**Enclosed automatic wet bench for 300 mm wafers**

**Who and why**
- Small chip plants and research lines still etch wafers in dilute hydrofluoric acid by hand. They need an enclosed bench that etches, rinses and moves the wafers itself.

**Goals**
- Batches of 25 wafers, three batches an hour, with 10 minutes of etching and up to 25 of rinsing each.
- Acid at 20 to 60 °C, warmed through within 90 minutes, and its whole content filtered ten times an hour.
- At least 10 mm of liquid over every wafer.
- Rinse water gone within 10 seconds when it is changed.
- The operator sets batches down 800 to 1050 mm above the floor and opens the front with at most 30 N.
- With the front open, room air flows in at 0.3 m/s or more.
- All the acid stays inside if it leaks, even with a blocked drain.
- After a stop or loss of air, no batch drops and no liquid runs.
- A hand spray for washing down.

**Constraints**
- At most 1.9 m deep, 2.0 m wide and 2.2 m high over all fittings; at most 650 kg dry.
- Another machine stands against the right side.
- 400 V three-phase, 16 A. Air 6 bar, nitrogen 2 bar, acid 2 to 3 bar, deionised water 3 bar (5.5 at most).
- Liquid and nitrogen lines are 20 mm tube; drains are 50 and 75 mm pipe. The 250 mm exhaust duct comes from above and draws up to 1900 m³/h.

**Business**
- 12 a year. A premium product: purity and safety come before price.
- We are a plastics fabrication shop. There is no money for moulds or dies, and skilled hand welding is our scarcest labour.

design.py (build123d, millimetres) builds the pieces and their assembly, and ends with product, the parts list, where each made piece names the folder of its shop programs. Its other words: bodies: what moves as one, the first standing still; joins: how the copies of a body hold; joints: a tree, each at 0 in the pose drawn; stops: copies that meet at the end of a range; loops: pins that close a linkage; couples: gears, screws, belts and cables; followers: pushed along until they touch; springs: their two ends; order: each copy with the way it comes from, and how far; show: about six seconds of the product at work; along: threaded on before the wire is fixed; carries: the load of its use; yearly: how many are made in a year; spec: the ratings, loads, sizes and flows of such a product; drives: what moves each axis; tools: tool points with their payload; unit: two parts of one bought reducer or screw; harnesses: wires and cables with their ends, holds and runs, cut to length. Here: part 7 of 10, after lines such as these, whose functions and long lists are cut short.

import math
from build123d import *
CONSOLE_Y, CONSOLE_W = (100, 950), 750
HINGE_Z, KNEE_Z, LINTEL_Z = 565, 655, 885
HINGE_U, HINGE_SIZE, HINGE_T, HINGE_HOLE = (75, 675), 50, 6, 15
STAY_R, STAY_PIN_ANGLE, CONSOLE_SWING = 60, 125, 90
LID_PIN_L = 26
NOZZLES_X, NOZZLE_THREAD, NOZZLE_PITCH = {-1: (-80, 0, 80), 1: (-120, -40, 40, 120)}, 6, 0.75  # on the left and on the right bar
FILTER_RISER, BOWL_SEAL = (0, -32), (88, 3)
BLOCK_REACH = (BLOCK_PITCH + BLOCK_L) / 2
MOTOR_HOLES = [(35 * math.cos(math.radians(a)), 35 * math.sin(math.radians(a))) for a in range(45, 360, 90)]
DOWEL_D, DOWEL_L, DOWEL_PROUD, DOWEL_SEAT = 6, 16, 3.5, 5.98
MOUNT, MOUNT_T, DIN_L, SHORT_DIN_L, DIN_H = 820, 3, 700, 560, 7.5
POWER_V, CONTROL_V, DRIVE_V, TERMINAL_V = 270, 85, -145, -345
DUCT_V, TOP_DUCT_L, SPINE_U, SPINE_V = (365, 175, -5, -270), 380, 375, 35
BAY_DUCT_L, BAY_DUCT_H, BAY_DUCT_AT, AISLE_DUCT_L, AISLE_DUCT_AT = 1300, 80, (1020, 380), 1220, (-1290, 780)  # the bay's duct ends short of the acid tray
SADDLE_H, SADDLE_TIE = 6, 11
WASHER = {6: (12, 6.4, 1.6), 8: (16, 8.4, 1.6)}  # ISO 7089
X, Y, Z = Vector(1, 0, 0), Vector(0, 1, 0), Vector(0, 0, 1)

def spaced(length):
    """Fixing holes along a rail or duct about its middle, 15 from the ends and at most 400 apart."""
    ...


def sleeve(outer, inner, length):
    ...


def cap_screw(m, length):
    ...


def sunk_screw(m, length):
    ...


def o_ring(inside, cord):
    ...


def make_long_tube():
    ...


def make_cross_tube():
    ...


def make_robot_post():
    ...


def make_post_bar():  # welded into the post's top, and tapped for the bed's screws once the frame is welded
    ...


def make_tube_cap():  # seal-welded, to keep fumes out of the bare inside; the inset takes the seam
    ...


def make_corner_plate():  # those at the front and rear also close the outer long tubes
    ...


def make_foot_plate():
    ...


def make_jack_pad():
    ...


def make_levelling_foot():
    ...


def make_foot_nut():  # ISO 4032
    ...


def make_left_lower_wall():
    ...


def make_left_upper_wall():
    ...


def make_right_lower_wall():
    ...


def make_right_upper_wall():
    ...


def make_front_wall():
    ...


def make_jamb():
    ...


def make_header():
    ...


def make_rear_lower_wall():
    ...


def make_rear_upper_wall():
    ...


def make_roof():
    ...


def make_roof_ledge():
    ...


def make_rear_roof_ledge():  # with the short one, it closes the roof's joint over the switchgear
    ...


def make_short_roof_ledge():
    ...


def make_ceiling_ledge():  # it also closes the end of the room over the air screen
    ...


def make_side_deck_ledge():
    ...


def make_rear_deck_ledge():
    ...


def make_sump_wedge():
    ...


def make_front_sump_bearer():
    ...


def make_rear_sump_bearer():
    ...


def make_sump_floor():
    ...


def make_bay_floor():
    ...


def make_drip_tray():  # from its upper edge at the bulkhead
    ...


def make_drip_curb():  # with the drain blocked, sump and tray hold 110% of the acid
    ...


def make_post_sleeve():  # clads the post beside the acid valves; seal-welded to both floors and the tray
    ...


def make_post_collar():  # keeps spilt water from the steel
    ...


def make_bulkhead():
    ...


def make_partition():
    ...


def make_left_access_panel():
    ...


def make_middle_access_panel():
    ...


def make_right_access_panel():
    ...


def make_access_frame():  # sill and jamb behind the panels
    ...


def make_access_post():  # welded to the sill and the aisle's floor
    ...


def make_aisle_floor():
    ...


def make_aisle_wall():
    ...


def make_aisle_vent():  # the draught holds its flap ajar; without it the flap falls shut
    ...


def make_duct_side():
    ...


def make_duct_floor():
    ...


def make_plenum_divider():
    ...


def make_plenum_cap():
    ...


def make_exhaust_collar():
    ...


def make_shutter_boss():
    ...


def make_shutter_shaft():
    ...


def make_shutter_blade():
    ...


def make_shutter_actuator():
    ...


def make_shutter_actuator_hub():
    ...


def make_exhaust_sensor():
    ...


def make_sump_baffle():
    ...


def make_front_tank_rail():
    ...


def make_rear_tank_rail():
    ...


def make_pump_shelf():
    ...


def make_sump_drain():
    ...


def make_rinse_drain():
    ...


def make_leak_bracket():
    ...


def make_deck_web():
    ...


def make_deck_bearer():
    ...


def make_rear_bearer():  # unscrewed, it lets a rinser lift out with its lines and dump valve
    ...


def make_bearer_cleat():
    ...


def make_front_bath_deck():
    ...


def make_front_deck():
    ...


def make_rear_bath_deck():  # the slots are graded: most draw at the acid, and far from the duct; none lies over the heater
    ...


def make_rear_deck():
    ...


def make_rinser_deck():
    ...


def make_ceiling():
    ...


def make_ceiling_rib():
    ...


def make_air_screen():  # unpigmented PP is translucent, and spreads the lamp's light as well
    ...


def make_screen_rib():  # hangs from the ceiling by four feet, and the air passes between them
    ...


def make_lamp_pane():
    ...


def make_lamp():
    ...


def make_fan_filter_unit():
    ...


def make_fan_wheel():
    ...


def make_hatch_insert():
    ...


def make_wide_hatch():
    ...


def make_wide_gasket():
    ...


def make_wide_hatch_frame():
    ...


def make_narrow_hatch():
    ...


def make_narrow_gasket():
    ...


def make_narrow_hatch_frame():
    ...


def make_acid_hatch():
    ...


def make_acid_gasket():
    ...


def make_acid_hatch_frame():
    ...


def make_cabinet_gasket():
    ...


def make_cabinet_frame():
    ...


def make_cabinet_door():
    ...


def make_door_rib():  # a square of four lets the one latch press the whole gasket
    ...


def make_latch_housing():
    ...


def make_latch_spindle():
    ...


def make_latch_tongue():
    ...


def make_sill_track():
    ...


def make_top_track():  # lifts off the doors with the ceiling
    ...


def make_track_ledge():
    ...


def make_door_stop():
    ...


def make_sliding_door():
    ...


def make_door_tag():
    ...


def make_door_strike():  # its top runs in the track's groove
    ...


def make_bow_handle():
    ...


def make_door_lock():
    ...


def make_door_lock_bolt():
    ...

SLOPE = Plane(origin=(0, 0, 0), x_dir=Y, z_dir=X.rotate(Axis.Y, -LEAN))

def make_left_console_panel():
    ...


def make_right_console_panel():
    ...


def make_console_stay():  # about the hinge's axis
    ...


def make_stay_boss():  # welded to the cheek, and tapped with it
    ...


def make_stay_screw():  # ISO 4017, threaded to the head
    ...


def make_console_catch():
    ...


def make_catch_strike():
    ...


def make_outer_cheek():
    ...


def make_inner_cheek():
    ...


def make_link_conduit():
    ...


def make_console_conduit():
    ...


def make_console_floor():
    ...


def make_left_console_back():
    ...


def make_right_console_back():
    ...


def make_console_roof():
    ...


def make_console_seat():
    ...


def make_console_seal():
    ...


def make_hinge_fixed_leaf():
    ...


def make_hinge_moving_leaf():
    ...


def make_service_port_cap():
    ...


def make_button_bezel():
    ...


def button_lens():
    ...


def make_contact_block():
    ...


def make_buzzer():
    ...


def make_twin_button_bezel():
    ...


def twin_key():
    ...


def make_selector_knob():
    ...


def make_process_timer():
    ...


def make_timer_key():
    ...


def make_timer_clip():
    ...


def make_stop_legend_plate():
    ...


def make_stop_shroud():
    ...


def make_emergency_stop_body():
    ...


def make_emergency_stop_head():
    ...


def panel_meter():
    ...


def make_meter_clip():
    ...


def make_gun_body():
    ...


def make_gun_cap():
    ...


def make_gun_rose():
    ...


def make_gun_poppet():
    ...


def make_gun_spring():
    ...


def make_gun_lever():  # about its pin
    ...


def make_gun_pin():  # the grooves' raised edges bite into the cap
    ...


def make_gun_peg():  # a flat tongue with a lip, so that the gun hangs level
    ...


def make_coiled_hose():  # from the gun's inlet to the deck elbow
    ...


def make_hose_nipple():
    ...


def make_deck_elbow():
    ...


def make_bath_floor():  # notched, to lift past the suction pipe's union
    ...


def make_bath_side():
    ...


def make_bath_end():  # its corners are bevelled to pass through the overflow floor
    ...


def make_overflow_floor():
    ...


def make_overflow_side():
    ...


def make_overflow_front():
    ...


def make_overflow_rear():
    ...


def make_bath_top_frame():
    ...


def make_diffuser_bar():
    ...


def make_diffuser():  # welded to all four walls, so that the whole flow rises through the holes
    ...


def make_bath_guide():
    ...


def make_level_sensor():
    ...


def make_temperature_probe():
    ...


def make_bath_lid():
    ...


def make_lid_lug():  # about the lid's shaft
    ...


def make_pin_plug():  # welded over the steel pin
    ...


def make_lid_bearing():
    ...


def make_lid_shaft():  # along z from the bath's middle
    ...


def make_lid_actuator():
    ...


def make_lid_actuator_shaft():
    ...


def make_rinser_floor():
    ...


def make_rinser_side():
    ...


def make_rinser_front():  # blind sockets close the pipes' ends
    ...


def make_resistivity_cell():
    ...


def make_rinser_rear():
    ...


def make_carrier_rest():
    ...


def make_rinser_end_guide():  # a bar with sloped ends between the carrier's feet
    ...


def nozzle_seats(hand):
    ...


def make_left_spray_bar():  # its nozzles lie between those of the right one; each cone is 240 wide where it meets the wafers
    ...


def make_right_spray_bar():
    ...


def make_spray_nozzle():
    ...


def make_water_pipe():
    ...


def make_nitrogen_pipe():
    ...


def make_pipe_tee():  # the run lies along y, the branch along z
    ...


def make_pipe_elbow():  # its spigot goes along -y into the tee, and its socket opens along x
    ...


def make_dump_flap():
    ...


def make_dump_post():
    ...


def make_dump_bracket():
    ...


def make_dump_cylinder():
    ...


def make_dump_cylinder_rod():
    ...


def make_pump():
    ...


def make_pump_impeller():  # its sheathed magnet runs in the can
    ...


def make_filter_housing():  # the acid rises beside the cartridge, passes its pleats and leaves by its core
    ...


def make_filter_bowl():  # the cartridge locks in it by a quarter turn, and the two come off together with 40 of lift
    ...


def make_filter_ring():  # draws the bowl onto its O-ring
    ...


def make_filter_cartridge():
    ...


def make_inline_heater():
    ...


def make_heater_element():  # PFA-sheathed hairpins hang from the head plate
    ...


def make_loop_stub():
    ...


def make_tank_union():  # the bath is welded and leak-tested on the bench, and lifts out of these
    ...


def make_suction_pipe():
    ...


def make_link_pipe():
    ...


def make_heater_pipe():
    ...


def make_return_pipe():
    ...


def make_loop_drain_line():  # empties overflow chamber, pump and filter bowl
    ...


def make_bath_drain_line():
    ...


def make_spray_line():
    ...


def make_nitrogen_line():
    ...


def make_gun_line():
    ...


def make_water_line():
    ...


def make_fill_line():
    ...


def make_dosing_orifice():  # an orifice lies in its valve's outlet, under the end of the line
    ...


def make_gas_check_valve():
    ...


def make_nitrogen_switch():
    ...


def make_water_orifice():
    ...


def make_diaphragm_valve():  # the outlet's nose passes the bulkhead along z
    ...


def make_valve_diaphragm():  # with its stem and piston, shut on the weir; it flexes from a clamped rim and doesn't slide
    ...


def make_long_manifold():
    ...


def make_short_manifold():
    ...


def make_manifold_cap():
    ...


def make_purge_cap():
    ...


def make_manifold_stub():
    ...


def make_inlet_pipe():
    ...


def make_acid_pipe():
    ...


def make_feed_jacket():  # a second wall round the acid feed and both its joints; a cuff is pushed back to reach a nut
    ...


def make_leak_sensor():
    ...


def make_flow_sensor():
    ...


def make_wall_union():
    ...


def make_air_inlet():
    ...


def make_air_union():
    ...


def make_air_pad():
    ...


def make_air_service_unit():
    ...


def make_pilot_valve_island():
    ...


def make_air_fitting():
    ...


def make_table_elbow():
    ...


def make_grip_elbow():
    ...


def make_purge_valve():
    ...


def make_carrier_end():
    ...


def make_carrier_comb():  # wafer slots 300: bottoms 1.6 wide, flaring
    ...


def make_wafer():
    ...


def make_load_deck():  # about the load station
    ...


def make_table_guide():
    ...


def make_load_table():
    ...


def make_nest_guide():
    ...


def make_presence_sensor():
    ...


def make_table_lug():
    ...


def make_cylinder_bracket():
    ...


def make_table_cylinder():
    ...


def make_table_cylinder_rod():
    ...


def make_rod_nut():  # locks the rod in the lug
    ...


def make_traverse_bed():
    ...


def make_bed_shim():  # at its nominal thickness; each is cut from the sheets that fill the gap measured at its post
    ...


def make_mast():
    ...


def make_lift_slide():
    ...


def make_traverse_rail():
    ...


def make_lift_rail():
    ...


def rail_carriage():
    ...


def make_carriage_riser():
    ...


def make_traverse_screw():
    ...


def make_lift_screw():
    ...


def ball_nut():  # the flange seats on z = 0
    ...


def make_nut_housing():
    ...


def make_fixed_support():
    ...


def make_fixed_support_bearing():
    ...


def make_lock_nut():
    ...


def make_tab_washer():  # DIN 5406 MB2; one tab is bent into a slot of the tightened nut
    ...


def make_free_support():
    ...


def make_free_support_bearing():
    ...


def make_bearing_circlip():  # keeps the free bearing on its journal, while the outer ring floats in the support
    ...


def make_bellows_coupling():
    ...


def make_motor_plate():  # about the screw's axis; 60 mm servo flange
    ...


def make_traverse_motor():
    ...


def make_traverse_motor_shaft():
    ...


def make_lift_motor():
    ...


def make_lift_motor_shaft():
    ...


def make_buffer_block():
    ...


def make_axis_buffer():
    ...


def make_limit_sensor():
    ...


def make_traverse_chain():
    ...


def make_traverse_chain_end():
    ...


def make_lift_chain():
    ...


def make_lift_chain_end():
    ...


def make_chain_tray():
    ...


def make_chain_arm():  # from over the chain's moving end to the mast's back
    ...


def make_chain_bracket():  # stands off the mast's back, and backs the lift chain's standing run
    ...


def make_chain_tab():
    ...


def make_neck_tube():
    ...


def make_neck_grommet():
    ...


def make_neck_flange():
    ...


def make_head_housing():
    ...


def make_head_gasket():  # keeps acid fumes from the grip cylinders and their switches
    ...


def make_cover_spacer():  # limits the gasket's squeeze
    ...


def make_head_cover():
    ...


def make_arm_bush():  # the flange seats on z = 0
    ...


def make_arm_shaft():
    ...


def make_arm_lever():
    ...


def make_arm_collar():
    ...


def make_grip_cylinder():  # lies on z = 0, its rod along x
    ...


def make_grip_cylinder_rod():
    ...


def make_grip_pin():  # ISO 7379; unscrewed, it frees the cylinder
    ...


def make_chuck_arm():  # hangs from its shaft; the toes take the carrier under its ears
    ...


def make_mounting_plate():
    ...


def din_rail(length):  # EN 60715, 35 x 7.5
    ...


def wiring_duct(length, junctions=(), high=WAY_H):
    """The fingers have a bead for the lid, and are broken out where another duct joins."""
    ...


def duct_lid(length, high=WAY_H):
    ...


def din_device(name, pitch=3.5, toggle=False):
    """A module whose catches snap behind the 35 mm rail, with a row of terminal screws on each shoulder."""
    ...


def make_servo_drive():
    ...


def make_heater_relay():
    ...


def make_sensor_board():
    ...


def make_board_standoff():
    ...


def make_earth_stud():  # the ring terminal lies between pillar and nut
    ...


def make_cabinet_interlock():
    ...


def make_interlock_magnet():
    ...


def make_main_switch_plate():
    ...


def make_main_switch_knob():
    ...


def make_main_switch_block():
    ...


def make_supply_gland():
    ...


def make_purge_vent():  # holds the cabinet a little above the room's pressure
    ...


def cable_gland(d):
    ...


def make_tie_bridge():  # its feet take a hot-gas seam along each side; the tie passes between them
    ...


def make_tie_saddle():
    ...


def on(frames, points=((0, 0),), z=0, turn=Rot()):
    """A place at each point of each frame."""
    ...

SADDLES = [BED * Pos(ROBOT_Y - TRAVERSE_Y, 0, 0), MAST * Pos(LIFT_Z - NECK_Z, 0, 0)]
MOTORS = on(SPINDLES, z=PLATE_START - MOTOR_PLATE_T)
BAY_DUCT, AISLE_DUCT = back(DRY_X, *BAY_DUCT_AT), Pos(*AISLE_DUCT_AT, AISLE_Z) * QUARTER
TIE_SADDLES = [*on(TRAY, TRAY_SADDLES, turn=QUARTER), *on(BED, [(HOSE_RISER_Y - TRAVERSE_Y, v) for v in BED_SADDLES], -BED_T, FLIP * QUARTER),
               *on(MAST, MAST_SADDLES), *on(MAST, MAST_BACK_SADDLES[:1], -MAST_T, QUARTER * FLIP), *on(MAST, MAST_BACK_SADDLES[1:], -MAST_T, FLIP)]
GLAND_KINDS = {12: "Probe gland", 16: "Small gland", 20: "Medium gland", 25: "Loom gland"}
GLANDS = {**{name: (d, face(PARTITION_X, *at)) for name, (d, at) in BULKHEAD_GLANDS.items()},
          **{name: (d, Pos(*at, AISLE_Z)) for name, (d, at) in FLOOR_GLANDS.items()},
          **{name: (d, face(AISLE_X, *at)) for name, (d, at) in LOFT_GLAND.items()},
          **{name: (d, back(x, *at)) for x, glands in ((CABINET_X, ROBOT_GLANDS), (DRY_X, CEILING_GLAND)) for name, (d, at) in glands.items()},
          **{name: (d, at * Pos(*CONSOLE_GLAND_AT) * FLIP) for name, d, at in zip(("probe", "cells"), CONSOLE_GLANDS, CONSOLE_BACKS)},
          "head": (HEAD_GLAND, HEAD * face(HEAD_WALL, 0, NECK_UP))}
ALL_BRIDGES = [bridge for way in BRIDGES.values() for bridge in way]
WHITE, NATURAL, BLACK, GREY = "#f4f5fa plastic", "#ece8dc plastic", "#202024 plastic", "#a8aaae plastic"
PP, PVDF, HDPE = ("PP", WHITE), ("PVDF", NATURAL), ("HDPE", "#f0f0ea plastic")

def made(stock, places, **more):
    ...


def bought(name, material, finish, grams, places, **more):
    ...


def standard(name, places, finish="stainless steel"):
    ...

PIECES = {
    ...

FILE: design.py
    "Bay duct": bought("slotted wiring duct 40 x 80, 1300 long", "PVC", GREY, 380, [BAY_DUCT]),
    "Bay duct lid": bought("snap-on lid 40 wide, 650 long", "PVC", GREY, 60, on(BAY_DUCT, [(s * BAY_DUCT_L / 4, 0) for s in (-1, 1)])),
    "Aisle duct": bought("slotted wiring duct 40 x 60, 1220 long", "PVC", GREY, 315, [AISLE_DUCT]),
    "Aisle duct lid": bought("snap-on lid 40 wide, 1220 long", "PVC", GREY, 115, [AISLE_DUCT]),
    "Bay duct screw": standard("ISO4762 M4x12", on(BAY_DUCT, spaced(BAY_DUCT_L), 2)),
    "Aisle duct screw": standard("ISO4762 M4x12", on(AISLE_DUCT, spaced(AISLE_DUCT_L), 2)),
    "Tie bridge": made(PP, [seat.location * Rot(90, 0, 0) for _, seat, _ in ALL_BRIDGES]),
    "Tie saddle": bought("nylon cable tie mount 25 x 12, for an M4 countersunk screw", "PA6", BLACK, 1.5, TIE_SADDLES),
    "Saddle screw": standard("ISO10642 M4x12", on(TIE_SADDLES, z=SADDLE_H)),
}

# A part with several uses is one line of the parts list.
USES = {
    "Cap screw M4x6": ("Chain screw", "Gear screw"),
    "Cap screw M4x12": ("Catch screw", "Bay duct screw", "Aisle duct screw", "Tab screw", "Tab end screw"),
    "Cap screw M4x20": ("Interlock screw", "Magnet screw", "Door strike screw"),
    "Cap screw M5x12": ("Divider screw", "Lamp screw", "Loft screw", "Latch screw", "Air unit screw", "Bulkhead screw", "Mounting screw"),
    "Cap screw M5x20": ("Track screw", "Traverse rail screw", "Lift rail screw", "Nut flange screw", "Ceiling screw", "Motor screw"),
    "Cap screw M5x40": ("Slide screw", "Chain bracket screw", "Mast screw"),
    "Cap screw M8x35": ("Dump bracket screw", "Bed screw"),
    "Cap screw M6x25": ("Mast housing screw", "Motor plate screw", "Chain arm screw"),
    "Cap screw M8x30": ("Dump cylinder screw", "Buffer screw"),
    "Sunk screw M5x20": ("Hatch screw", "Tray screw", "Roof screw"),
    "Sunk screw M6x16": ("Skirt screw", "Handle screw"),
    "Console hinge screw": ("Hinge wall screw", "Hinge leaf screw"),
    "Door hinge screw": ("Door wall screw", "Door leaf screw"),
    "Washer M8": ("Dump cylinder washer", "Dump bracket washer", "Bed washer"),
    "Coated screw M6x20": ("Actuator screw", "Neck screw"),
    "PVDF screw M5x25": ("Shutter screw", "Top frame screw"),
    "PVDF screw M6x20": ("Access screw", "Shelf screw"),
    "PVDF sunk screw M5x25": ("Deck screw", "Guide screw"),
    "PVDF washer": ("Actuator washer", "Tank washer", "Chuck arm washer"),
    "Rear deck ledge": ("Rear deck ledge", "Deck stop", "Front roof ledge"),
    "Terminal strip": ("Terminal strip", "Upper terminals"),
    "Power terminals": ("Power terminals", "Fan terminals"),
}
LINE_OF = {use: line for line, uses in USES.items() for use in uses}
PARTS_LIST = {LINE_OF.get(use, use): what for use, (what, _) in PIECES.items()}


def copies(line, piece):
    return [place * piece for use in USES.get(line, [line]) for place in PIECES[use][1]]


if __name__ == "__main__":
    assembly = Compound(children=[
        *copies("Long tube", make_long_tube()),  # Long tube
        *copies("Cross tube", make_cross_tube()),  # Cross tube
        *copies("Robot post", make_robot_post()),  # Robot post
        *copies("Post bar", make_post_bar()),  # Post bar
        *copies("Tube cap", make_tube_cap()),  # Tube cap
        *copies("Corner plate", make_corner_plate()),  # Corner plate
        *copies("Foot plate", make_foot_plate()),  # Foot plate
        *copies("Jack pad", make_jack_pad()),  # Jack pad
        *copies("Levelling foot", make_levelling_foot()),  # Levelling foot
        *copies("Foot nut", make_foot_nut()),  # Foot nut
        *copies("Left lower wall", make_left_lower_wall()),  # Left lower wall
        *copies("Left upper wall", make_left_upper_wall()),  # Left upper wall
        *copies("Right lower wall", make_right_lower_wall()),  # Right lower wall
        *copies("Right upper wall", make_right_upper_wall()),  # Right upper wall
        *copies("Front wall", make_front_wall()),  # Front wall
        *copies("Jamb", make_jamb()),  # Jamb
        *copies("Header", make_header()),  # Header
        *copies("Rear lower wall", make_rear_lower_wall()),  # Rear lower wall
        *copies("Rear upper wall", make_rear_upper_wall()),  # Rear upper wall
        *copies("Sunk screw M6x16", sunk_screw(6, 16)),  # Sunk screw M6x16
        *copies("Roof", make_roof()),  # Roof
        *copies("Roof ledge", make_roof_ledge()),  # Roof ledge
        *copies("Rear roof ledge", make_rear_roof_ledge()),  # Rear roof ledge
        *copies("Short roof ledge", make_short_roof_ledge()),  # Short roof ledge
        *copies("Sump wedge", make_sump_wedge()),  # Sump wedge
        *copies("Front sump bearer", make_front_sump_bearer()),  # Front sump bearer
        *copies("Rear sump bearer", make_rear_sump_bearer()),  # Rear sump bearer
        *copies("Sump floor", make_sump_floor()),  # Sump floor
        *copies("Bay floor", make_bay_floor()),  # Bay floor
        *copies("Drip tray", make_drip_tray()),  # Drip tray
        *copies("Drip curb", make_drip_curb()),  # Drip curb
        *copies("Post sleeve", make_post_sleeve()),  # Post sleeve
        *copies("Post collar", make_post_collar()),  # Post collar
        *copies("Bulkhead", make_bulkhead()),  # Bulkhead
        *copies("Partition", make_partition()),  # Partition
        *copies("Access frame", make_access_frame()),  # Access frame
        *copies("Access post", make_access_post()),  # Access post
        *copies("Left access panel", make_left_access_panel()),  # Left access panel
        *copies("Middle access panel", make_middle_access_panel()),  # Middle access panel
        *copies("Right access panel", make_right_access_panel()),  # Right access panel
        *copies("PVDF screw M6x20", cap_screw(6, 20)),  # PVDF screw M6x20
        *copies("Aisle floor", make_aisle_floor()),  # Aisle floor
        *copies("Aisle wall", make_aisle_wall()),  # Aisle wall
        *copies("Aisle vent", make_aisle_vent()),  # Aisle vent
        *copies("Sump baffle", make_sump_baffle()),  # Sump baffle
        *copies("Sump drain", make_sump_drain()),  # Sump drain
        *copies("Rinse drain", make_rinse_drain()),  # Rinse drain
        *copies("Leak bracket", make_leak_bracket()),  # Leak bracket
        *copies("Front tank rail", make_front_tank_rail()),  # Front tank rail
        *copies("Rear tank rail", make_rear_tank_rail()),  # Rear tank rail
        *copies("Pump shelf", make_pump_shelf()),  # Pump shelf
        *copies("Duct side", make_duct_side()),  # Duct side
        *copies("Duct floor", make_duct_floor()),  # Duct floor
        *copies("Plenum divider", make_plenum_divider()),  # Plenum divider
        *copies("Plenum cap", make_plenum_cap()),  # Plenum cap
        *copies("Exhaust collar", make_exhaust_collar()),  # Exhaust collar
        *copies("Shutter boss", make_shutter_boss()),  # Shutter boss
        *copies("Shutter shaft", make_shutter_shaft()),  # Shutter shaft
        *copies("Shutter blade", make_shutter_blade()),  # Shutter blade
        *copies("PVDF screw M5x25", cap_screw(5, 25)),  # PVDF screw M5x25
        *copies("Shutter actuator", make_shutter_actuator()),  # Shutter actuator
        *copies("Shutter actuator hub", make_shutter_actuator_hub()),  # Shutter actuator hub
        *copies("Exhaust sensor", make_exhaust_sensor()),  # Exhaust sensor
        *copies("Cap screw M5x12", cap_screw(5, 12)),  # Cap screw M5x12
        *copies("Rear deck ledge", make_rear_deck_ledge()),  # Rear deck ledge
        *copies("Side deck ledge", make_side_deck_ledge()),  # Side deck ledge
        *copies("Deck web", make_deck_web()),  # Deck web
        *copies("Deck bearer", make_deck_bearer()),  # Deck bearer
        *copies("Rear bearer", make_rear_bearer()),  # Rear bearer
        *copies("Bearer cleat", make_bearer_cleat()),  # Bearer cleat
        *copies("Bearer screw", sunk_screw(6, 45)),  # Bearer screw
        *copies("Front bath deck", make_front_bath_deck()),  # Front bath deck
        *copies("Front deck", make_front_deck()),  # Front deck
        *copies("Rear bath deck", make_rear_bath_deck()),  # Rear bath deck
        *copies("Rear deck", make_rear_deck()),  # Rear deck
        *copies("Rinser deck", make_rinser_deck()),  # Rinser deck
        *copies("Load deck", make_load_deck()),  # Load deck
        *copies("PVDF sunk screw M5x25", sunk_screw(5, 25)),  # PVDF sunk screw M5x25
        *copies("Ceiling ledge", make_ceiling_ledge()),  # Ceiling ledge
        *copies("Ceiling", make_ceiling()),  # Ceiling
        *copies("Ceiling rib", make_ceiling_rib()),  # Ceiling rib
        *copies("Screen rib", make_screen_rib()),  # Screen rib
        *copies("Air screen", make_air_screen()),  # Air screen
        *copies("Lamp pane", make_lamp_pane()),  # Lamp pane
        *copies("Lamp", make_lamp()),  # Lamp
        *copies("Fan filter unit", make_fan_filter_unit()),  # Fan filter unit
        *copies("Fan wheel", make_fan_wheel()),  # Fan wheel
        *copies("Wide hatch frame", make_wide_hatch_frame()),  # Wide hatch frame
        *copies("Wide gasket", make_wide_gasket()),  # Wide gasket
        *copies("Wide hatch", make_wide_hatch()),  # Wide hatch
        *copies("Narrow hatch frame", make_narrow_hatch_frame()),  # Narrow hatch frame
        *copies("Narrow gasket", make_narrow_gasket()),  # Narrow gasket
        *copies("Narrow hatch", make_narrow_hatch()),  # Narrow hatch
        *copies("Acid hatch frame", make_acid_hatch_frame()),  # Acid hatch frame
        *copies("Acid gasket", make_acid_gasket()),  # Acid gasket
        *copies("Acid hatch", make_acid_hatch()),  # Acid hatch
        *copies("Hatch insert", make_hatch_insert()),  # Hatch insert
        *copies("Sunk screw M5x20", sunk_screw(5, 20)),  # Sunk screw M5x20
        *copies("Cabinet frame", make_cabinet_frame()),  # Cabinet frame
        *copies("Cabinet gasket", make_cabinet_gasket()),  # Cabinet gasket
        *copies("Cabinet door", make_cabinet_door()),  # Cabinet door
        *copies("Door rib", make_door_rib()),  # Door rib
        *copies("Latch housing", make_latch_housing()),  # Latch housing
        *copies("Latch spindle", make_latch_spindle()),  # Latch spindle
        *copies("Latch tongue", make_latch_tongue()),  # Latch tongue
        *copies("Sill track", make_sill_track()),  # Sill track
        *copies("Top track", make_top_track()),  # Top track
        *copies("Track ledge", make_track_ledge()),  # Track ledge
        *copies("Cap screw M5x20", cap_screw(5, 20)),  # Cap screw M5x20
        *copies("Door stop", make_door_stop()),  # Door stop
        *copies("Sliding door", make_sliding_door()),  # Sliding door
        *copies("Door tag", make_door_tag()),  # Door tag
        *copies("Door strike", make_door_strike()),  # Door strike
        *copies("Bow handle", make_bow_handle()),  # Bow handle
        *copies("Door lock", make_door_lock()),  # Door lock
        *copies("Door lock bolt", make_door_lock_bolt()),  # Door lock bolt
        *copies("Outer cheek", make_outer_cheek()),  # Outer cheek
        *copies("Inner cheek", make_inner_cheek()),  # Inner cheek
        *copies("Link conduit", make_link_conduit()),  # Link conduit
        *copies("Console conduit", make_console_conduit()),  # Console conduit
        *copies("Console floor", make_console_floor()),  # Console floor
        *copies("Left console back", make_left_console_back()),  # Left console back
        *copies("Right console back", make_right_console_back()),  # Right console back
        *copies("Console roof", make_console_roof()),  # Console roof
        *copies("Console seat", make_console_seat()),  # Console seat
        *copies("Console seal", make_console_seal()),  # Console seal
        *copies("Left console panel", make_left_console_panel()),  # Left console panel
        *copies("Right console panel", make_right_console_panel()),  # Right console panel
        *copies("Console stay", make_console_stay()),  # Console stay
        *copies("Stay boss", make_stay_boss()),  # Stay boss
        *copies("Stay screw", make_stay_screw()),  # Stay screw
        *copies("Console catch", make_console_catch()),  # Console catch
        *copies("Cap screw M4x12", cap_screw(4, 12)),  # Cap screw M4x12
        *copies("Catch strike", make_catch_strike()),  # Catch strike
        *copies("Strike screw", sunk_screw(3, 8)),  # Strike screw
        *copies("Hinge fixed leaf", make_hinge_fixed_leaf()),  # Hinge fixed leaf
        *copies("Hinge moving leaf", make_hinge_moving_leaf()),  # Hinge moving leaf
        *copies("Console hinge screw", sunk_screw(5, 16)),  # Console hinge screw
        *copies("Door hinge screw", sunk_screw(5, 14)),  # Door hinge screw
        *copies("Service port cap", make_service_port_cap()),  # Service port cap
        *copies("Button bezel", make_button_bezel()),  # Button bezel
        *copies("Green lens", button_lens()),  # Green lens
        *copies("White lens", button_lens()),  # White lens
        *copies("Red lens", button_lens()),  # Red lens
        *copies("Buzzer", make_buzzer()),  # Buzzer
        *copies("Twin button bezel", make_twin_button_bezel()),  # Twin button bezel
        *copies("On key", twin_key()),  # On key
        *copies("Off key", twin_key()),  # Off key
        *copies("Selector bezel", make_button_bezel()),  # Selector bezel
        *copies("Selector knob", make_selector_knob()),  # Selector knob
        *copies("Process timer", make_process_timer()),  # Process timer
        *copies("Timer key", make_timer_key()),  # Timer key
        *copies("Timer clip", make_timer_clip()),  # Timer clip
        *copies("Stop legend plate", make_stop_legend_plate()),  # Stop legend plate
        *copies("Stop shroud", make_stop_shroud()),  # Stop shroud
        *copies("Emergency stop body", make_emergency_stop_body()),  # Emergency stop body
        *copies("Emergency stop head", make_emergency_stop_head()),  # Emergency stop head
        *copies("Contact block", make_contact_block()),  # Contact block
        *copies("Temperature controller", panel_meter()),  # Temperature controller
        *copies("Resistivity monitor", panel_meter()),  # Resistivity monitor
        *copies("Meter clip", make_meter_clip()),  # Meter clip
        *copies("Gun peg", make_gun_peg()),  # Gun peg
        *copies("Gun body", make_gun_body()),  # Gun body
        *copies("Gun cap", make_gun_cap()),  # Gun cap
        *copies("Gun rose", make_gun_rose()),  # Gun rose
        *copies("Gun poppet", make_gun_poppet()),  # Gun poppet
        *copies("Gun seal", o_ring(4.5, 1.8)),  # Gun seal
        *copies("Gun spring", make_gun_spring()),  # Gun spring
        *copies("Gun lever", make_gun_lever()),  # Gun lever
        *copies("Gun pin", make_gun_pin()),  # Gun pin
        *copies("Coiled hose", make_coiled_hose()),  # Coiled hose
        *copies("Hose nipple", make_hose_nipple()),  # Hose nipple
        *copies("Deck elbow", make_deck_elbow()),  # Deck elbow
        *copies("Bath floor", make_bath_floor()),  # Bath floor
        *copies("Bath side", make_bath_side()),  # Bath side
        *copies("Bath end", make_bath_end()),  # Bath end
        *copies("Overflow floor", make_overflow_floor()),  # Overflow floor
        *copies("Overflow side", make_overflow_side()),  # Overflow side
        *copies("Overflow front", make_overflow_front()),  # Overflow front
        *copies("Overflow rear", make_overflow_rear()),  # Overflow rear
        *copies("Diffuser bar", make_diffuser_bar()),  # Diffuser bar
        *copies("Diffuser", make_diffuser()),  # Diffuser
        *copies("Bath guide", make_bath_guide()),  # Bath guide
        *copies("Bath top frame", make_bath_top_frame()),  # Bath top frame
        *copies("Level sensor", make_level_sensor()),  # Level sensor
        *copies("Temperature probe", make_temperature_probe()),  # Temperature probe
        *copies("Bath lid", make_bath_lid()),  # Bath lid
        *copies("Lid lug", make_lid_lug()),  # Lid lug
        *copies("Lid bearing", make_lid_bearing()),  # Lid bearing
        *copies("Lid shaft", make_lid_shaft()),  # Lid shaft
        *copies("Lid pin", sleeve(4, 0, LID_PIN_L)),  # Lid pin
        *copies("Pin plug", make_pin_plug()),  # Pin plug
        *copies("Lid actuator", make_lid_actuator()),  # Lid actuator
        *copies("Lid actuator shaft", make_lid_actuator_shaft()),  # Lid actuator shaft
        *copies("PVDF washer", sleeve(*WASHER[6])),  # PVDF washer
        *copies("Coated screw M6x20", cap_screw(6, 20)),  # Coated screw M6x20
        *copies("Rinser floor", make_rinser_floor()),  # Rinser floor
        *copies("Rinser side", make_rinser_side()),  # Rinser side
        *copies("Rinser front", make_rinser_front()),  # Rinser front
        *copies("Rinser rear", make_rinser_rear()),  # Rinser rear
        *copies("Carrier rest", make_carrier_rest()),  # Carrier rest
        *copies("Rinser end guide", make_rinser_end_guide()),  # Rinser end guide
        *copies("Left spray bar", make_left_spray_bar()),  # Left spray bar
        *copies("Right spray bar", make_right_spray_bar()),  # Right spray bar
        *copies("Spray nozzle", make_spray_nozzle()),  # Spray nozzle
        *copies("Water pipe", make_water_pipe()),  # Water pipe
        *copies("Nitrogen pipe", make_nitrogen_pipe()),  # Nitrogen pipe
        *copies("Pipe elbow", make_pipe_elbow()),  # Pipe elbow
        *copies("Pipe tee", make_pipe_tee()),  # Pipe tee
        *copies("Resistivity cell", make_resistivity_cell()),  # Resistivity cell
        *copies("Dump flap", make_dump_flap()),  # Dump flap
        *copies("Dump seal", o_ring(110, 4)),  # Dump seal
        *copies("Dump post", make_dump_post()),  # Dump post
        *copies("Dump bracket", make_dump_bracket()),  # Dump bracket
        *copies("Dump cylinder", make_dump_cylinder()),  # Dump cylinder
        *copies("Dump cylinder rod", make_dump_cylinder_rod()),  # Dump cylinder rod
        *copies("Washer M8", sleeve(*WASHER[8])),  # Washer M8
        *copies("Cap screw M8x30", cap_screw(8, 30)),  # Cap screw M8x30
        *copies("Cap screw M8x35", cap_screw(8, 35)),  # Cap screw M8x35
        *copies("Tank screw", cap_screw(6, 30)),  # Tank screw
        *copies("Pump", make_pump()),  # Pump
        *copies("Pump impeller", make_pump_impeller()),  # Pump impeller
        *copies("Filter housing", make_filter_housing()),  # Filter housing
        *copies("Filter cartridge", make_filter_cartridge()),  # Filter cartridge
        *copies("Filter seal", o_ring(*BOWL_SEAL)),  # Filter seal
        *copies("Filter bowl", make_filter_bowl()),  # Filter bowl
        *copies("Bleed fitting", make_air_fitting()),  # Bleed fitting
        *copies("Filter ring", make_filter_ring()),  # Filter ring
        *copies("Inline heater", make_inline_heater()),  # Inline heater
        *copies("Heater element", make_heater_element()),  # Heater element
        *copies("Suction pipe", make_suction_pipe()),  # Suction pipe
        *copies("Link pipe", make_link_pipe()),  # Link pipe
        *copies("Return pipe", make_return_pipe()),  # Return pipe
        *copies("Heater pipe", make_heater_pipe()),  # Heater pipe
        *copies("Loop stub", make_loop_stub()),  # Loop stub
        *copies("Loop tee", make_pipe_tee()),  # Loop tee
        *copies("Tank union", make_tank_union()),  # Tank union
        *copies("Loop drain line", make_loop_drain_line()),  # Loop drain line
        *copies("Fill line", make_fill_line()),  # Fill line
        *copies("Bath drain line", make_bath_drain_line()),  # Bath drain line
        *copies("Spray line", make_spray_line()),  # Spray line
        *copies("Nitrogen line", make_nitrogen_line()),  # Nitrogen line
        *copies("Water line", make_water_line()),  # Water line
        *copies("Gun line", make_gun_line()),  # Gun line
        *copies("Diaphragm valve", make_diaphragm_valve()),  # Diaphragm valve
        *copies("Valve diaphragm", make_valve_diaphragm()),  # Valve diaphragm
        *copies("Dosing orifice", make_dosing_orifice()),  # Dosing orifice
        *copies("Gas check valve", make_gas_check_valve()),  # Gas check valve
        *copies("Water orifice", make_water_orifice()),  # Water orifice
        *copies("Long manifold", make_long_manifold()),  # Long manifold
        *copies("Short manifold", make_short_manifold()),  # Short manifold
        *copies("Manifold cap", make_manifold_cap()),  # Manifold cap
        *copies("Purge cap", make_purge_cap()),  # Purge cap
        *copies("Nitrogen switch", make_nitrogen_switch()),  # Nitrogen switch
        *copies("Purge valve", make_purge_valve()),  # Purge valve
        *copies("Manifold stub", make_manifold_stub()),  # Manifold stub
        *copies("Inlet pipe", make_inlet_pipe()),  # Inlet pipe
        *copies("Acid pipe", make_acid_pipe()),  # Acid pipe
        *copies("Feed jacket", make_feed_jacket()),  # Feed jacket
        *copies("Wall union", make_wall_union()),  # Wall union
        *copies("Flow sensor", make_flow_sensor()),  # Flow sensor
        *copies("Leak sensor", make_leak_sensor()),  # Leak sensor
        *copies("Air inlet", make_air_inlet()),  # Air inlet
        *copies("Air service unit", make_air_service_unit()),  # Air service unit
        *copies("Air pad", make_air_pad()),  # Air pad
        *copies("Pilot valve island", make_pilot_valve_island()),  # Pilot valve island
        *copies("Air union", make_air_union()),  # Air union
        *copies("Air fitting", make_air_fitting()),  # Air fitting
        *copies("Table elbow", make_table_elbow()),  # Table elbow
        *copies("Grip elbow", make_grip_elbow()),  # Grip elbow
        *copies("Carrier end", make_carrier_end()),  # Carrier end
        *copies("Carrier comb", make_carrier_comb()),  # Carrier comb
        *copies("Wafer", make_wafer()),  # Wafer
        *copies("Load table", make_load_table()),  # Load table
        *copies("Nest guide", make_nest_guide()),  # Nest guide
        *copies("Table lug", make_table_lug()),  # Table lug
        *copies("Table guide", make_table_guide()),  # Table guide
        *copies("Cylinder bracket", make_cylinder_bracket()),  # Cylinder bracket
        *copies("Table cylinder", make_table_cylinder()),  # Table cylinder
        *copies("Table cylinder rod", make_table_cylinder_rod()),  # Table cylinder rod
        *copies("Rod nut", make_rod_nut()),  # Rod nut
        *copies("Presence sensor", make_presence_sensor()),  # Presence sensor
        *copies("Traverse bed", make_traverse_bed()),  # Traverse bed
        *copies("Bed shim", make_bed_shim()),  # Bed shim
        *copies("Slide housing screw", cap_screw(6, 20)),  # Slide housing screw
        *copies("Mast", make_mast()),  # Mast
        *copies("Lift slide", make_lift_slide()),  # Lift slide
        *copies("Rail dowel", sleeve(DOWEL_D, 0, DOWEL_L)),  # Rail dowel
        *copies("Traverse rail", make_traverse_rail()),  # Traverse rail
        *copies("Traverse carriage", rail_carriage()),  # Traverse carriage
        *copies("Lift rail", make_lift_rail()),  # Lift rail
        *copies("Lift carriage", rail_carriage()),  # Lift carriage
        *copies("Carriage riser", make_carriage_riser()),  # Carriage riser
        *copies("Cap screw M5x40", cap_screw(5, 40)),  # Cap screw M5x40
        *copies("Traverse screw", make_traverse_screw()),  # Traverse screw
        *copies("Traverse nut", ball_nut()),  # Traverse nut
        *copies("Lift screw", make_lift_screw()),  # Lift screw
        *copies("Lift nut", ball_nut()),  # Lift nut
        *copies("Nut housing", make_nut_housing()),  # Nut housing
        *copies("Cap screw M6x25", cap_screw(6, 25)),  # Cap screw M6x25
        *copies("Fixed support", make_fixed_support()),  # Fixed support
        *copies("Fixed support bearing", make_fixed_support_bearing()),  # Fixed support bearing
        *copies("Tab washer", make_tab_washer()),  # Tab washer
        *copies("Lock nut", make_lock_nut()),  # Lock nut
        *copies("Free support", make_free_support()),  # Free support

        *copies("Free support bearing", make_free_support_bearing()),  # Free support bearing
        *copies("Bearing circlip", make_bearing_circlip()),  # Bearing circlip
        *copies("Support screw", cap_screw(6, 50)),  # Support screw
        *copies("Bellows coupling", make_bellows_coupling()),  # Bellows coupling
        *copies("Motor plate", make_motor_plate()),  # Motor plate
        *copies("Traverse motor", make_traverse_motor()),  # Traverse motor
        *copies("Traverse motor shaft", make_traverse_motor_shaft()),  # Traverse motor shaft
        *copies("Lift motor", make_lift_motor()),  # Lift motor
        *copies("Lift motor shaft", make_lift_motor_shaft()),  # Lift motor shaft
        *copies("Buffer block", make_buffer_block()),  # Buffer block
        *copies("Axis buffer", make_axis_buffer()),  # Axis buffer
        *copies("Limit sensor", make_limit_sensor()),  # Limit sensor
        *copies("Sensor screw", cap_screw(3, 25)),  # Sensor screw
        *copies("Chain tray", make_chain_tray()),  # Chain tray
        *copies("Traverse chain", make_traverse_chain()),  # Traverse chain
        *copies("Traverse chain end", make_traverse_chain_end()),  # Traverse chain end
        *copies("Lift chain", make_lift_chain()),  # Lift chain
        *copies("Lift chain end", make_lift_chain_end()),  # Lift chain end
        *copies("Cap screw M4x6", cap_screw(4, 6)),  # Cap screw M4x6
        *copies("Chain arm", make_chain_arm()),  # Chain arm
        *copies("Chain end screw", cap_screw(4, 25)),  # Chain end screw
        *copies("Chain bracket", make_chain_bracket()),  # Chain bracket
        *copies("Chain tab", make_chain_tab()),  # Chain tab
        *copies("Neck tube", make_neck_tube()),  # Neck tube
        *copies("Neck flange", make_neck_flange()),  # Neck flange
        *copies("Neck grommet", make_neck_grommet()),  # Neck grommet
        *copies("Head housing", make_head_housing()),  # Head housing
        *copies("Head gasket", make_head_gasket()),  # Head gasket
        *copies("Cover spacer", make_cover_spacer()),  # Cover spacer
        *copies("Head cover", make_head_cover()),  # Head cover
        *copies("Head cover screw", cap_screw(5, 16)),  # Head cover screw
        *copies("Arm bush", make_arm_bush()),  # Arm bush
        *copies("Arm shaft", make_arm_shaft()),  # Arm shaft
        *copies("Arm lever", make_arm_lever()),  # Arm lever
        *copies("Arm collar", make_arm_collar()),  # Arm collar
        *copies("Arm pin", sleeve(4, 0, 32)),  # Arm pin
        *copies("Grip cylinder", make_grip_cylinder()),  # Grip cylinder
        *copies("Grip cylinder rod", make_grip_cylinder_rod()),  # Grip cylinder rod
        *copies("Grip pin", make_grip_pin()),  # Grip pin
        *copies("Grip cylinder screw", cap_screw(4, 45)),  # Grip cylinder screw
        *copies("Chuck arm", make_chuck_arm()),  # Chuck arm
        *copies("Chuck arm screw", cap_screw(6, 25)),  # Chuck arm screw
        *copies("Mounting plate", make_mounting_plate()),  # Mounting plate
        *copies("Din rail", din_rail(DIN_L)),  # Din rail
        *copies("Terminal rail", din_rail(SHORT_DIN_L)),  # Terminal rail
        *copies("Top duct", wiring_duct(TOP_DUCT_L)),  # Top duct
        *copies("Wiring duct", wiring_duct(DIN_L)),  # Wiring duct
        *copies("Side duct", wiring_duct(DIN_L, [v - SPINE_V for v in DUCT_V])),  # Side duct
        *copies("Top duct lid", duct_lid(TOP_DUCT_L)),  # Top duct lid
        *copies("Duct lid", duct_lid(DIN_L)),  # Duct lid
        *copies("Servo drive", make_servo_drive()),  # Servo drive
        *copies("Heater relay", make_heater_relay()),  # Heater relay
        *copies("Drive screw", cap_screw(4, 8)),  # Drive screw
        *copies("Residual current breaker", din_device("Residual current breaker", 18, toggle=True)),  # Residual current breaker
        *copies("Heater breaker", din_device("Heater breaker", 18, toggle=True)),  # Heater breaker
        *copies("Branch breaker", din_device("Branch breaker", 18, toggle=True)),  # Branch breaker
        *copies("Contactor", din_device("Contactor", 9)),  # Contactor
        *copies("Power supply", din_device("Power supply", 8)),  # Power supply
        *copies("Lock terminals", din_device("Lock terminals")),  # Lock terminals
        *copies("Controller", din_device("Controller", 5)),  # Controller
        *copies("Digital module", din_device("Digital module")),  # Digital module
        *copies("Analogue module", din_device("Analogue module", 5)),  # Analogue module
        *copies("Safety relay", din_device("Safety relay", 5)),  # Safety relay
        *copies("Temperature limiter", din_device("Temperature limiter", 5)),  # Temperature limiter
        *copies("Fuse module", din_device("Fuse module", 9)),  # Fuse module
        *copies("Distribution block", din_device("Distribution block")),  # Distribution block
        *copies("Terminal strip", din_device("Terminal strip")),  # Terminal strip
        *copies("Earth terminals", din_device("Earth terminals", 6)),  # Earth terminals
        *copies("Console terminals", din_device("Console terminals")),  # Console terminals
        *copies("Power terminals", din_device("Power terminals", 6)),  # Power terminals
        *copies("Sensor board", make_sensor_board()),  # Sensor board
        *copies("Board standoff", make_board_standoff()),  # Board standoff
        *copies("Board screw", cap_screw(3, 6)),  # Board screw
        *copies("Earth stud", make_earth_stud()),  # Earth stud
        *copies("Cabinet interlock", make_cabinet_interlock()),  # Cabinet interlock
        *copies("Interlock magnet", make_interlock_magnet()),  # Interlock magnet
        *copies("Cap screw M4x20", cap_screw(4, 20)),  # Cap screw M4x20
        *copies("Main switch plate", make_main_switch_plate()),  # Main switch plate
        *copies("Main switch knob", make_main_switch_knob()),  # Main switch knob
        *copies("Main switch block", make_main_switch_block()),  # Main switch block
        *copies("Supply gland", make_supply_gland()),  # Supply gland
        *copies("Purge vent", make_purge_vent()),  # Purge vent
        *copies("Probe gland", cable_gland(12)),  # Probe gland
        *copies("Small gland", cable_gland(16)),  # Small gland
        *copies("Medium gland", cable_gland(20)),  # Medium gland
        *copies("Loom gland", cable_gland(25)),  # Loom gland
        *copies("Bay duct", wiring_duct(BAY_DUCT_L, high=BAY_DUCT_H)),  # Bay duct
        *copies("Bay duct lid", duct_lid(BAY_DUCT_L / 2 - 1, BAY_DUCT_H)),  # Bay duct lid
        *copies("Aisle duct", wiring_duct(AISLE_DUCT_L)),  # Aisle duct
        *copies("Aisle duct lid", duct_lid(AISLE_DUCT_L)),  # Aisle duct lid
        *copies("Tie bridge", make_tie_bridge()),  # Tie bridge
        *copies("Tie saddle", make_tie_saddle()),  # Tie saddle
        *copies("Saddle screw", sunk_screw(4, 12)),  # Saddle screw
    ])


# ---- Joins, bodies and order of assembly

def numbered(use):
    line = LINE_OF.get(use, use)
    owners = [other for other in USES.get(line, [line]) for _ in PIECES[other][1]]
    return [f"{line}-{k}" for k, owner in enumerate(owners, 1) if owner == use]


def each(*names):
    """All copies of these pieces; a name with a number stands for itself."""
    return [copy for name in names for copy in (numbered(name) if name in PIECES else [name])]


def share(k, of, *names):
    """The copies that belong to the k-th of several like modules."""
    return [copy for name in names for i, copy in enumerate(each(name)) if i * of // len(each(name)) == k - 1]


def join(how, base, *others):
    return [[other, base, how] for other in each(*others)]


def put(way, travel, *names):
    return {"put": each(*names), "from": list(way), "travel": travel}


def lead(path, *names):
    return {"put": each(*names), "path": [list(move) for move in path]}


def singly(way, travel, *names):
    return [put(way, travel, name) for name in names]


def screwed(way, travel, name, k=1, of=1):
    return [put(way, travel, *share(k, of, f"{name} {kind}")) for kind in ("washer", "screw")]


def group(name, first, *steps):
    return {"group": name, "steps": [{"put": each(*first)}, *steps]}


def glands(*names):
    """The copies of these glands."""
    return [f"{GLAND_KINDS[GLANDS[name][0]]}-{[other for other in GLANDS if GLANDS[other][0] == GLANDS[name][0]].index(name) + 1}" for name in names]


def bridge_steps(host):
    """A plate's tie bridges, one step for each of its faces."""
    faces = {}
    for k, (plate_name, seat, _) in enumerate(ALL_BRIDGES, 1):
        if plate_name == host:
            faces.setdefault(tuple(seat.z_dir), []).append(f"Tie bridge-{k}")
    return [put(up, 30, *names) for up, names in faces.items()]


def with_bridges(host, way, travel, *more):
    """The bridges are welded on at the bench, then the plate goes in."""
    return [group(host.lower(), [host], *bridge_steps(host), *more), put(way, travel, f"@{host.lower()}")]


FAR = 2200
OUT = Z * FAR
NORMAL = SLOPE.z_dir
PANEL_OF = {1: "Left console panel-1", 2: "Right console panel-1"}
BACK_OF = {1: "Left console back-1", 2: "Right console back-1"}
METER_OF = {1: "Temperature controller-1", 2: "Resistivity monitor-1"}
BLOCKS_OF = {1: each("Contact block")[:7], 2: each("Contact block")[7:]}
AXIS_OF = {1: "Traverse", 2: "Lift"}
HANDS = ((1, "left", -1), (2, "right", 1))
FEED_PIPES = (("Left spray bar", "Right spray bar"), ("Water pipe",), ("Nitrogen pipe",))
RAIL_OF = {POWER_V: "Din rail-1", CONTROL_V: "Din rail-2", TERMINAL_V: "Terminal rail-1"}
CAPS = [each("Manifold cap")[:2], each("Purge cap")[::-1], each("Manifold cap")[2:]]
VALVE_COPIES = each("Diaphragm valve")
VALVE_NAMES = ["acid valve", "drain valve", "loop drain valve", "bath water valve", "gun valve",
               *[f"{hand} {use} valve" for use in ("spray", "bubbler", "fill") for _, hand, _ in HANDS]]
VALVE_UNITS = list(zip(VALVE_NAMES, VALVE_COPIES, each("Valve diaphragm")))
VALVE_LINES = each("Fill line-1", "Bath drain line", "Loop drain line", "Fill line-2", "Gun line", "Spray line", "Nitrogen line", "Water line")


def panel_devices(k):
    """The bought units of a console, each as the copies that go in together."""
    buttons = [[bezel, f"{colour} lens-{k}"] for bezel, colour in zip(share(k, 2, "Button bezel"), ("Green", "White", "Red"))]
    twin = [each("Twin button bezel", "On key", "Off key")] if k == 1 else []
    return [*buttons, *twin, [f"Buzzer-{k}"], [METER_OF[k]], share(k, 2, "Selector bezel", "Selector knob"), share(k, 2, "Process timer", "Timer key"),
            [f"Stop legend plate-{k}"], [f"Stop shroud-{k}"], share(k, 2, "Emergency stop body", "Emergency stop head")]


def console_joins(k):
    cheeks = share(k, 2, "Outer cheek", "Inner cheek")
    return [*join("weld", "Front wall-1", *cheeks, f"Console floor-{k}"),
            *[j for base in (*share(k, 2, "Console floor", "Console seat"), BACK_OF[k], "Console roof-1") for j in join("weld", base, *cheeks)],
            [f"Console seal-{k}", f"Console seat-{k}", "press"], [f"Console stay-{k}", PANEL_OF[k], "weld"], [f"Stay boss-{k}", cheeks[0], "weld"],
            [f"Meter clip-{k}", METER_OF[k], "clamp"], [f"Timer clip-{k}", f"Process timer-{k}", "clamp"]]


def console_steps(k):
    swing = {"at": [HINGE_T, CONSOLE_Y[k - 1], HINGE_Z], "axis": [0, 1, 0], "angle": CONSOLE_SWING}
    outward = (-Y, Y)[k - 1]
    return [group(f"console {k}", [PANEL_OF[k]], put(-X, 200, f"Console stay-{k}"), *bridge_steps(PANEL_OF[k]),
                  *[put(NORMAL, 200, *unit) for unit in panel_devices(k)],
                  put(-NORMAL, 200, *BLOCKS_OF[k], *share(k, 2, "Meter clip", "Timer clip", "Catch strike")), put(-NORMAL, 30, *share(k, 2, "Strike screw"))),
            {**put(X, 300, f"@console {k}"), "turn": swing}, *hinge_steps(k, X, *share(k, 2, "Hinge wall screw", "Hinge leaf screw")),
            lead([outward * 51, -X * 40, -outward * 15, -X * 210, -Y * FAR], f"Stay screw-{k}")]  # through the side hatch


def hinge_steps(k, way, *screws):
    leaves = zip(share(k, 3, "Hinge fixed leaf"), share(k, 3, "Hinge moving leaf"))
    return [*[put(way, 100, *pair) for pair in leaves], put(way, 100, *screws)]


def rinser_joins(k):
    floor, ends, sides = f"Rinser floor-{k}", share(k, 2, "Rinser front", "Rinser rear"), share(k, 2, "Rinser side")
    feeds = zip(share(k, 2, "Pipe tee"), (*FEED_PIPES[:2], ("Pipe elbow",)), ("Spray line", "Water line", "Nitrogen line"))
    return [*join("weld", floor, *ends, *sides, *share(k, 2, "Carrier rest", "Dump post")),
            *[[guide, rest, "weld"] for guide, rest in zip(share(k, 2, "Rinser end guide"), share(k, 2, "Carrier rest"))],
            *[j for end in ends for j in join("weld", end, *sides, *share(k, 2, *sum(FEED_PIPES, ())))],
            *[[pipe, elbow, "weld"] for pipe, elbow in zip(share(k, 2, "Nitrogen pipe"), share(k, 2, "Pipe elbow"))],
            *[j for tee, pipes, line in feeds for j in join("weld", tee, *share(k, 2, *pipes, line))]]


def rinser_steps(k):
    def own(*names):
        return share(k, 2, *names)

    def fork_of(name, tee, right, left, *more):
        return group(f"{name} fork {k}", [tee], put(Y, 50, right), put(-Y, 50, left), *more)

    spray, water, nitrogen = own("Pipe tee")
    return [fork_of("spray", spray, *own("Right spray bar", "Left spray bar")), fork_of("water", water, *own("Water pipe")),
            fork_of("nitrogen", nitrogen, *own("Pipe elbow"), put(X, 50, *own("Nitrogen pipe"))),
            group(f"dump valve {k}", own("Dump bracket"), put(Z, 200, *own("Dump cylinder", "Dump cylinder rod")),
                  *screwed(-Z, 60, "Dump cylinder", k, 2),
                  *singly(Z, 60, *own("Dump flap", "Dump seal")), put(-X, 60, *each("Air fitting")[2 * k - 2:2 * k])),
            group(f"rinser {k}", own("Rinser floor"), put(-Z, 200, *own("Dump post")),
                  *singly(Z, 500, *own("Carrier rest", "Rinser end guide", "Rinser side", "Rinser front", "Rinser rear")),
                  *[put(-X, 500, f"@{name} fork {k}") for name in ("nitrogen", "water", "spray")], put(X, 60, *own("Resistivity cell")),
                  put(nozzle_seats(-1)[0].z_dir, 30, *own("Spray nozzle")[:len(NOZZLES_X[-1])]),
                  put(nozzle_seats(1)[0].z_dir, 30, *own("Spray nozzle")[len(NOZZLES_X[-1]):]),
                  put(-X, 400, *own("Water line")), lead([Z * 20, -X * 400], *own("Nitrogen line")), lead([-Z * 20, -X * 400], *own("Spray line")),
                  put(-Z, 200, f"@dump valve {k}"), *screwed(-Z, 60, "Dump bracket", k, 2)),
            lead([X * 25, OUT], f"@rinser {k}"), *screwed(Z, 60, "Tank", k + 1, 3)]


def manifold_steps(k, manifold, stubs):
    start, end = CAPS[k - 1]
    return [group(f"manifold {k}", [manifold], put(-Y, 50, start), put(Y, 50, end), put(X, 100, *stubs), put(-X, 100, f"Inlet pipe-{k}")),
            lead([-X * 30, OUT], f"@manifold {k}")]


def rail_steps(k):
    """The carriages are pushed along for the screws under them."""
    name, along = AXIS_OF[k], (Y, -Z)[k - 1]
    screws = dict(zip(each(f"{name} rail screw"), PIECES[f"{name} rail screw"][1]))
    covered = [screw for screw, at in screws.items() if abs((at.position - SADDLES[k - 1].position).dot(along)) < BLOCK_REACH + 5]
    return [put(X, 30, *share(k, 2, "Rail dowel")), *[put(X, 200, *share(rail, 2, f"{name} rail", f"{name} carriage")) for rail in (1, 2)],
            put(X, 60, *[screw for screw in screws if screw not in covered]),
            {**put(X, 60, *covered), "aside": {carriage: list(along * 220) for carriage in each(f"{name} carriage")}}]


def motor_screw_steps(k):
    """Each screw drops sideways into its flute of the motor."""
    axes = Plane(MOTORS[k - 1])
    return [lead([axes.z_dir * -25, (axes.x_dir * u + axes.y_dir * v) / 2, axes.z_dir * -150], screw)
            for screw, (u, v) in zip(share(k, 2, "Motor screw"), MOTOR_HOLES)]


def axis_steps(k, moving, screws):
    """Rails, screw and motor on the axis's plate, then the plate that they carry."""
    name, toward_motor = AXIS_OF[k], (-Y, Z)[k - 1]

    def own(*names):
        return share(k, 2, *names)

    return [*rail_steps(k), put(X, 200, f"@{name} spindle"), put(X, 100, *own("Support screw")),
            *singly(toward_motor, 200, *own("Bellows coupling", "Motor plate")), put(toward_motor, 60, *own("Motor plate screw")),
            put(toward_motor, 200, f"{name} motor", f"{name} motor shaft"), *motor_screw_steps(k),
            put(X, 60, *own("Buffer block")), *[put(toward_motor * s, 25, buffer) for s, buffer in zip((-1, 1), own("Axis buffer"))],
            put(X, 100, *own("Limit sensor", "Carriage riser")), put(X, 70, *own("Buffer screw", "Sensor screw")),
            lead([X * 30, OUT], moving), put(X, 100, *screws)]


def saddle_steps(way, first, last):
    return [put(way, 25, *each(name)[first - 1:last]) for name in ("Tie saddle", "Saddle screw")]


def spindle_group(k):
    name, toward_motor = AXIS_OF[k], (-Y, Z)[k - 1]
    return group(f"{name} spindle", [f"{name} screw", f"{name} nut"], put(toward_motor, 800, f"Nut housing-{k}"),
                 put(-toward_motor, 60, *share(k, 2, "Nut flange screw")), put(toward_motor, 150, *share(k, 2, "Fixed support", "Fixed support bearing")),
                 *singly(toward_motor, 60, *share(k, 2, "Tab washer", "Lock nut")), put(-toward_motor, 100, *share(k, 2, "Free support", "Free support bearing")),
                 put(-toward_motor, 30, f"Bearing circlip-{k}"))


def carrier_group(k, *more):
    rear, front = share(k, 2, "Carrier end")
    return group(f"carrier {k}", [rear], put(X, 50, *share(k, 2, "Carrier comb")), put(X, 50, front), *more)


STUBS = [each("Manifold stub")[a:b] for a, b in ((0, 4), (4, 6), (6, 8))]
MANIFOLD_COPIES = each("Long manifold", "Short manifold")
LOWER_WALLS, UPPER_WALLS = each("Left lower wall", "Right lower wall"), each("Left upper wall", "Right upper wall")

JOINS = [
    # Steel is MAG-welded, the neck TIG-welded.
    *join("weld", "Long tube-1", *share(1, 2, "Cross tube"), *share(1, 4, "Corner plate"), *share(3, 4, "Corner plate"), *share(1, 3, "Foot plate")),
    *join("weld", "Long tube-2", "Cross tube", "Robot post-2", *share(2, 3, "Foot plate")),
    *join("weld", "Long tube-3", *share(2, 2, "Cross tube"), *share(2, 4, "Corner plate"), *share(4, 4, "Corner plate"), *share(3, 3, "Foot plate")),
    *[[f"Corner plate-{corner}", f"Cross tube-{tube}", "weld"] for corner, tube in ((5, 1), (6, 5), (7, 6), (8, 10))],
    *[[foot, f"Cross tube-{tube}", "weld"] for foot, tube in zip(each("Foot plate"), (1, 5, 6, 10, 6, 10))],
    ["Robot post-1", "Cross tube-4", "weld"], ["Robot post-3", "Cross tube-9", "weld"],
    *[[bar, post, "weld"] for bar, post in zip(each("Post bar"), each("Robot post"))],
    *[[pad, f"Foot plate-{k}", "weld"] for pad, k in zip(each("Jack pad"), (1, 2, 5, 6))],
    *[[cap, tube, "weld"] for cap, tube in zip(each("Tube cap"), each("Robot post", "Long tube-2", "Long tube-2"))],
    *join("weld", "Neck tube-1", "Neck flange"),
    # Plastics are hot-gas welded with rod of their own kind; pipes are fused into the sockets of tees and elbows, and to the tails of the loop's unions.
    *[j for wall in LOWER_WALLS for j in join("weld", wall, "Sump floor", "Bay floor", "Bulkhead", "Front wall", "Rear lower wall", "Aisle floor", "Console roof")],
    *[j for k, wall in enumerate(UPPER_WALLS, 1) for j in join("weld", wall, LOWER_WALLS[k - 1], "Partition", "Aisle wall", "Rear upper wall", "Header",
                                                               *share(k, 2, "Jamb", "Door stop", "Roof ledge", "Ceiling ledge"))],
    *join("weld", "Sump floor-1", "Sump wedge", "Front sump bearer", "Rear sump bearer", "Bulkhead", "Front wall", "Sump baffle", "Front tank rail", "Rear tank rail"),
    *join("weld", "Bulkhead-1", "Bay floor", "Partition", "Aisle floor", "Sump baffle", "Sump drain", "Pump shelf", "Duct floor", *each("Duct side")[:2],
          "Rear deck ledge", "Deck web"),
    *join("weld", "Sump baffle-1", "Pump shelf", "Front tank rail", "Rear tank rail", "Front wall"),
    *join("weld", "Post sleeve-1", "Bay floor", "Drip tray", "Aisle floor"), *join("weld", "Bay floor-1", "Post collar"),
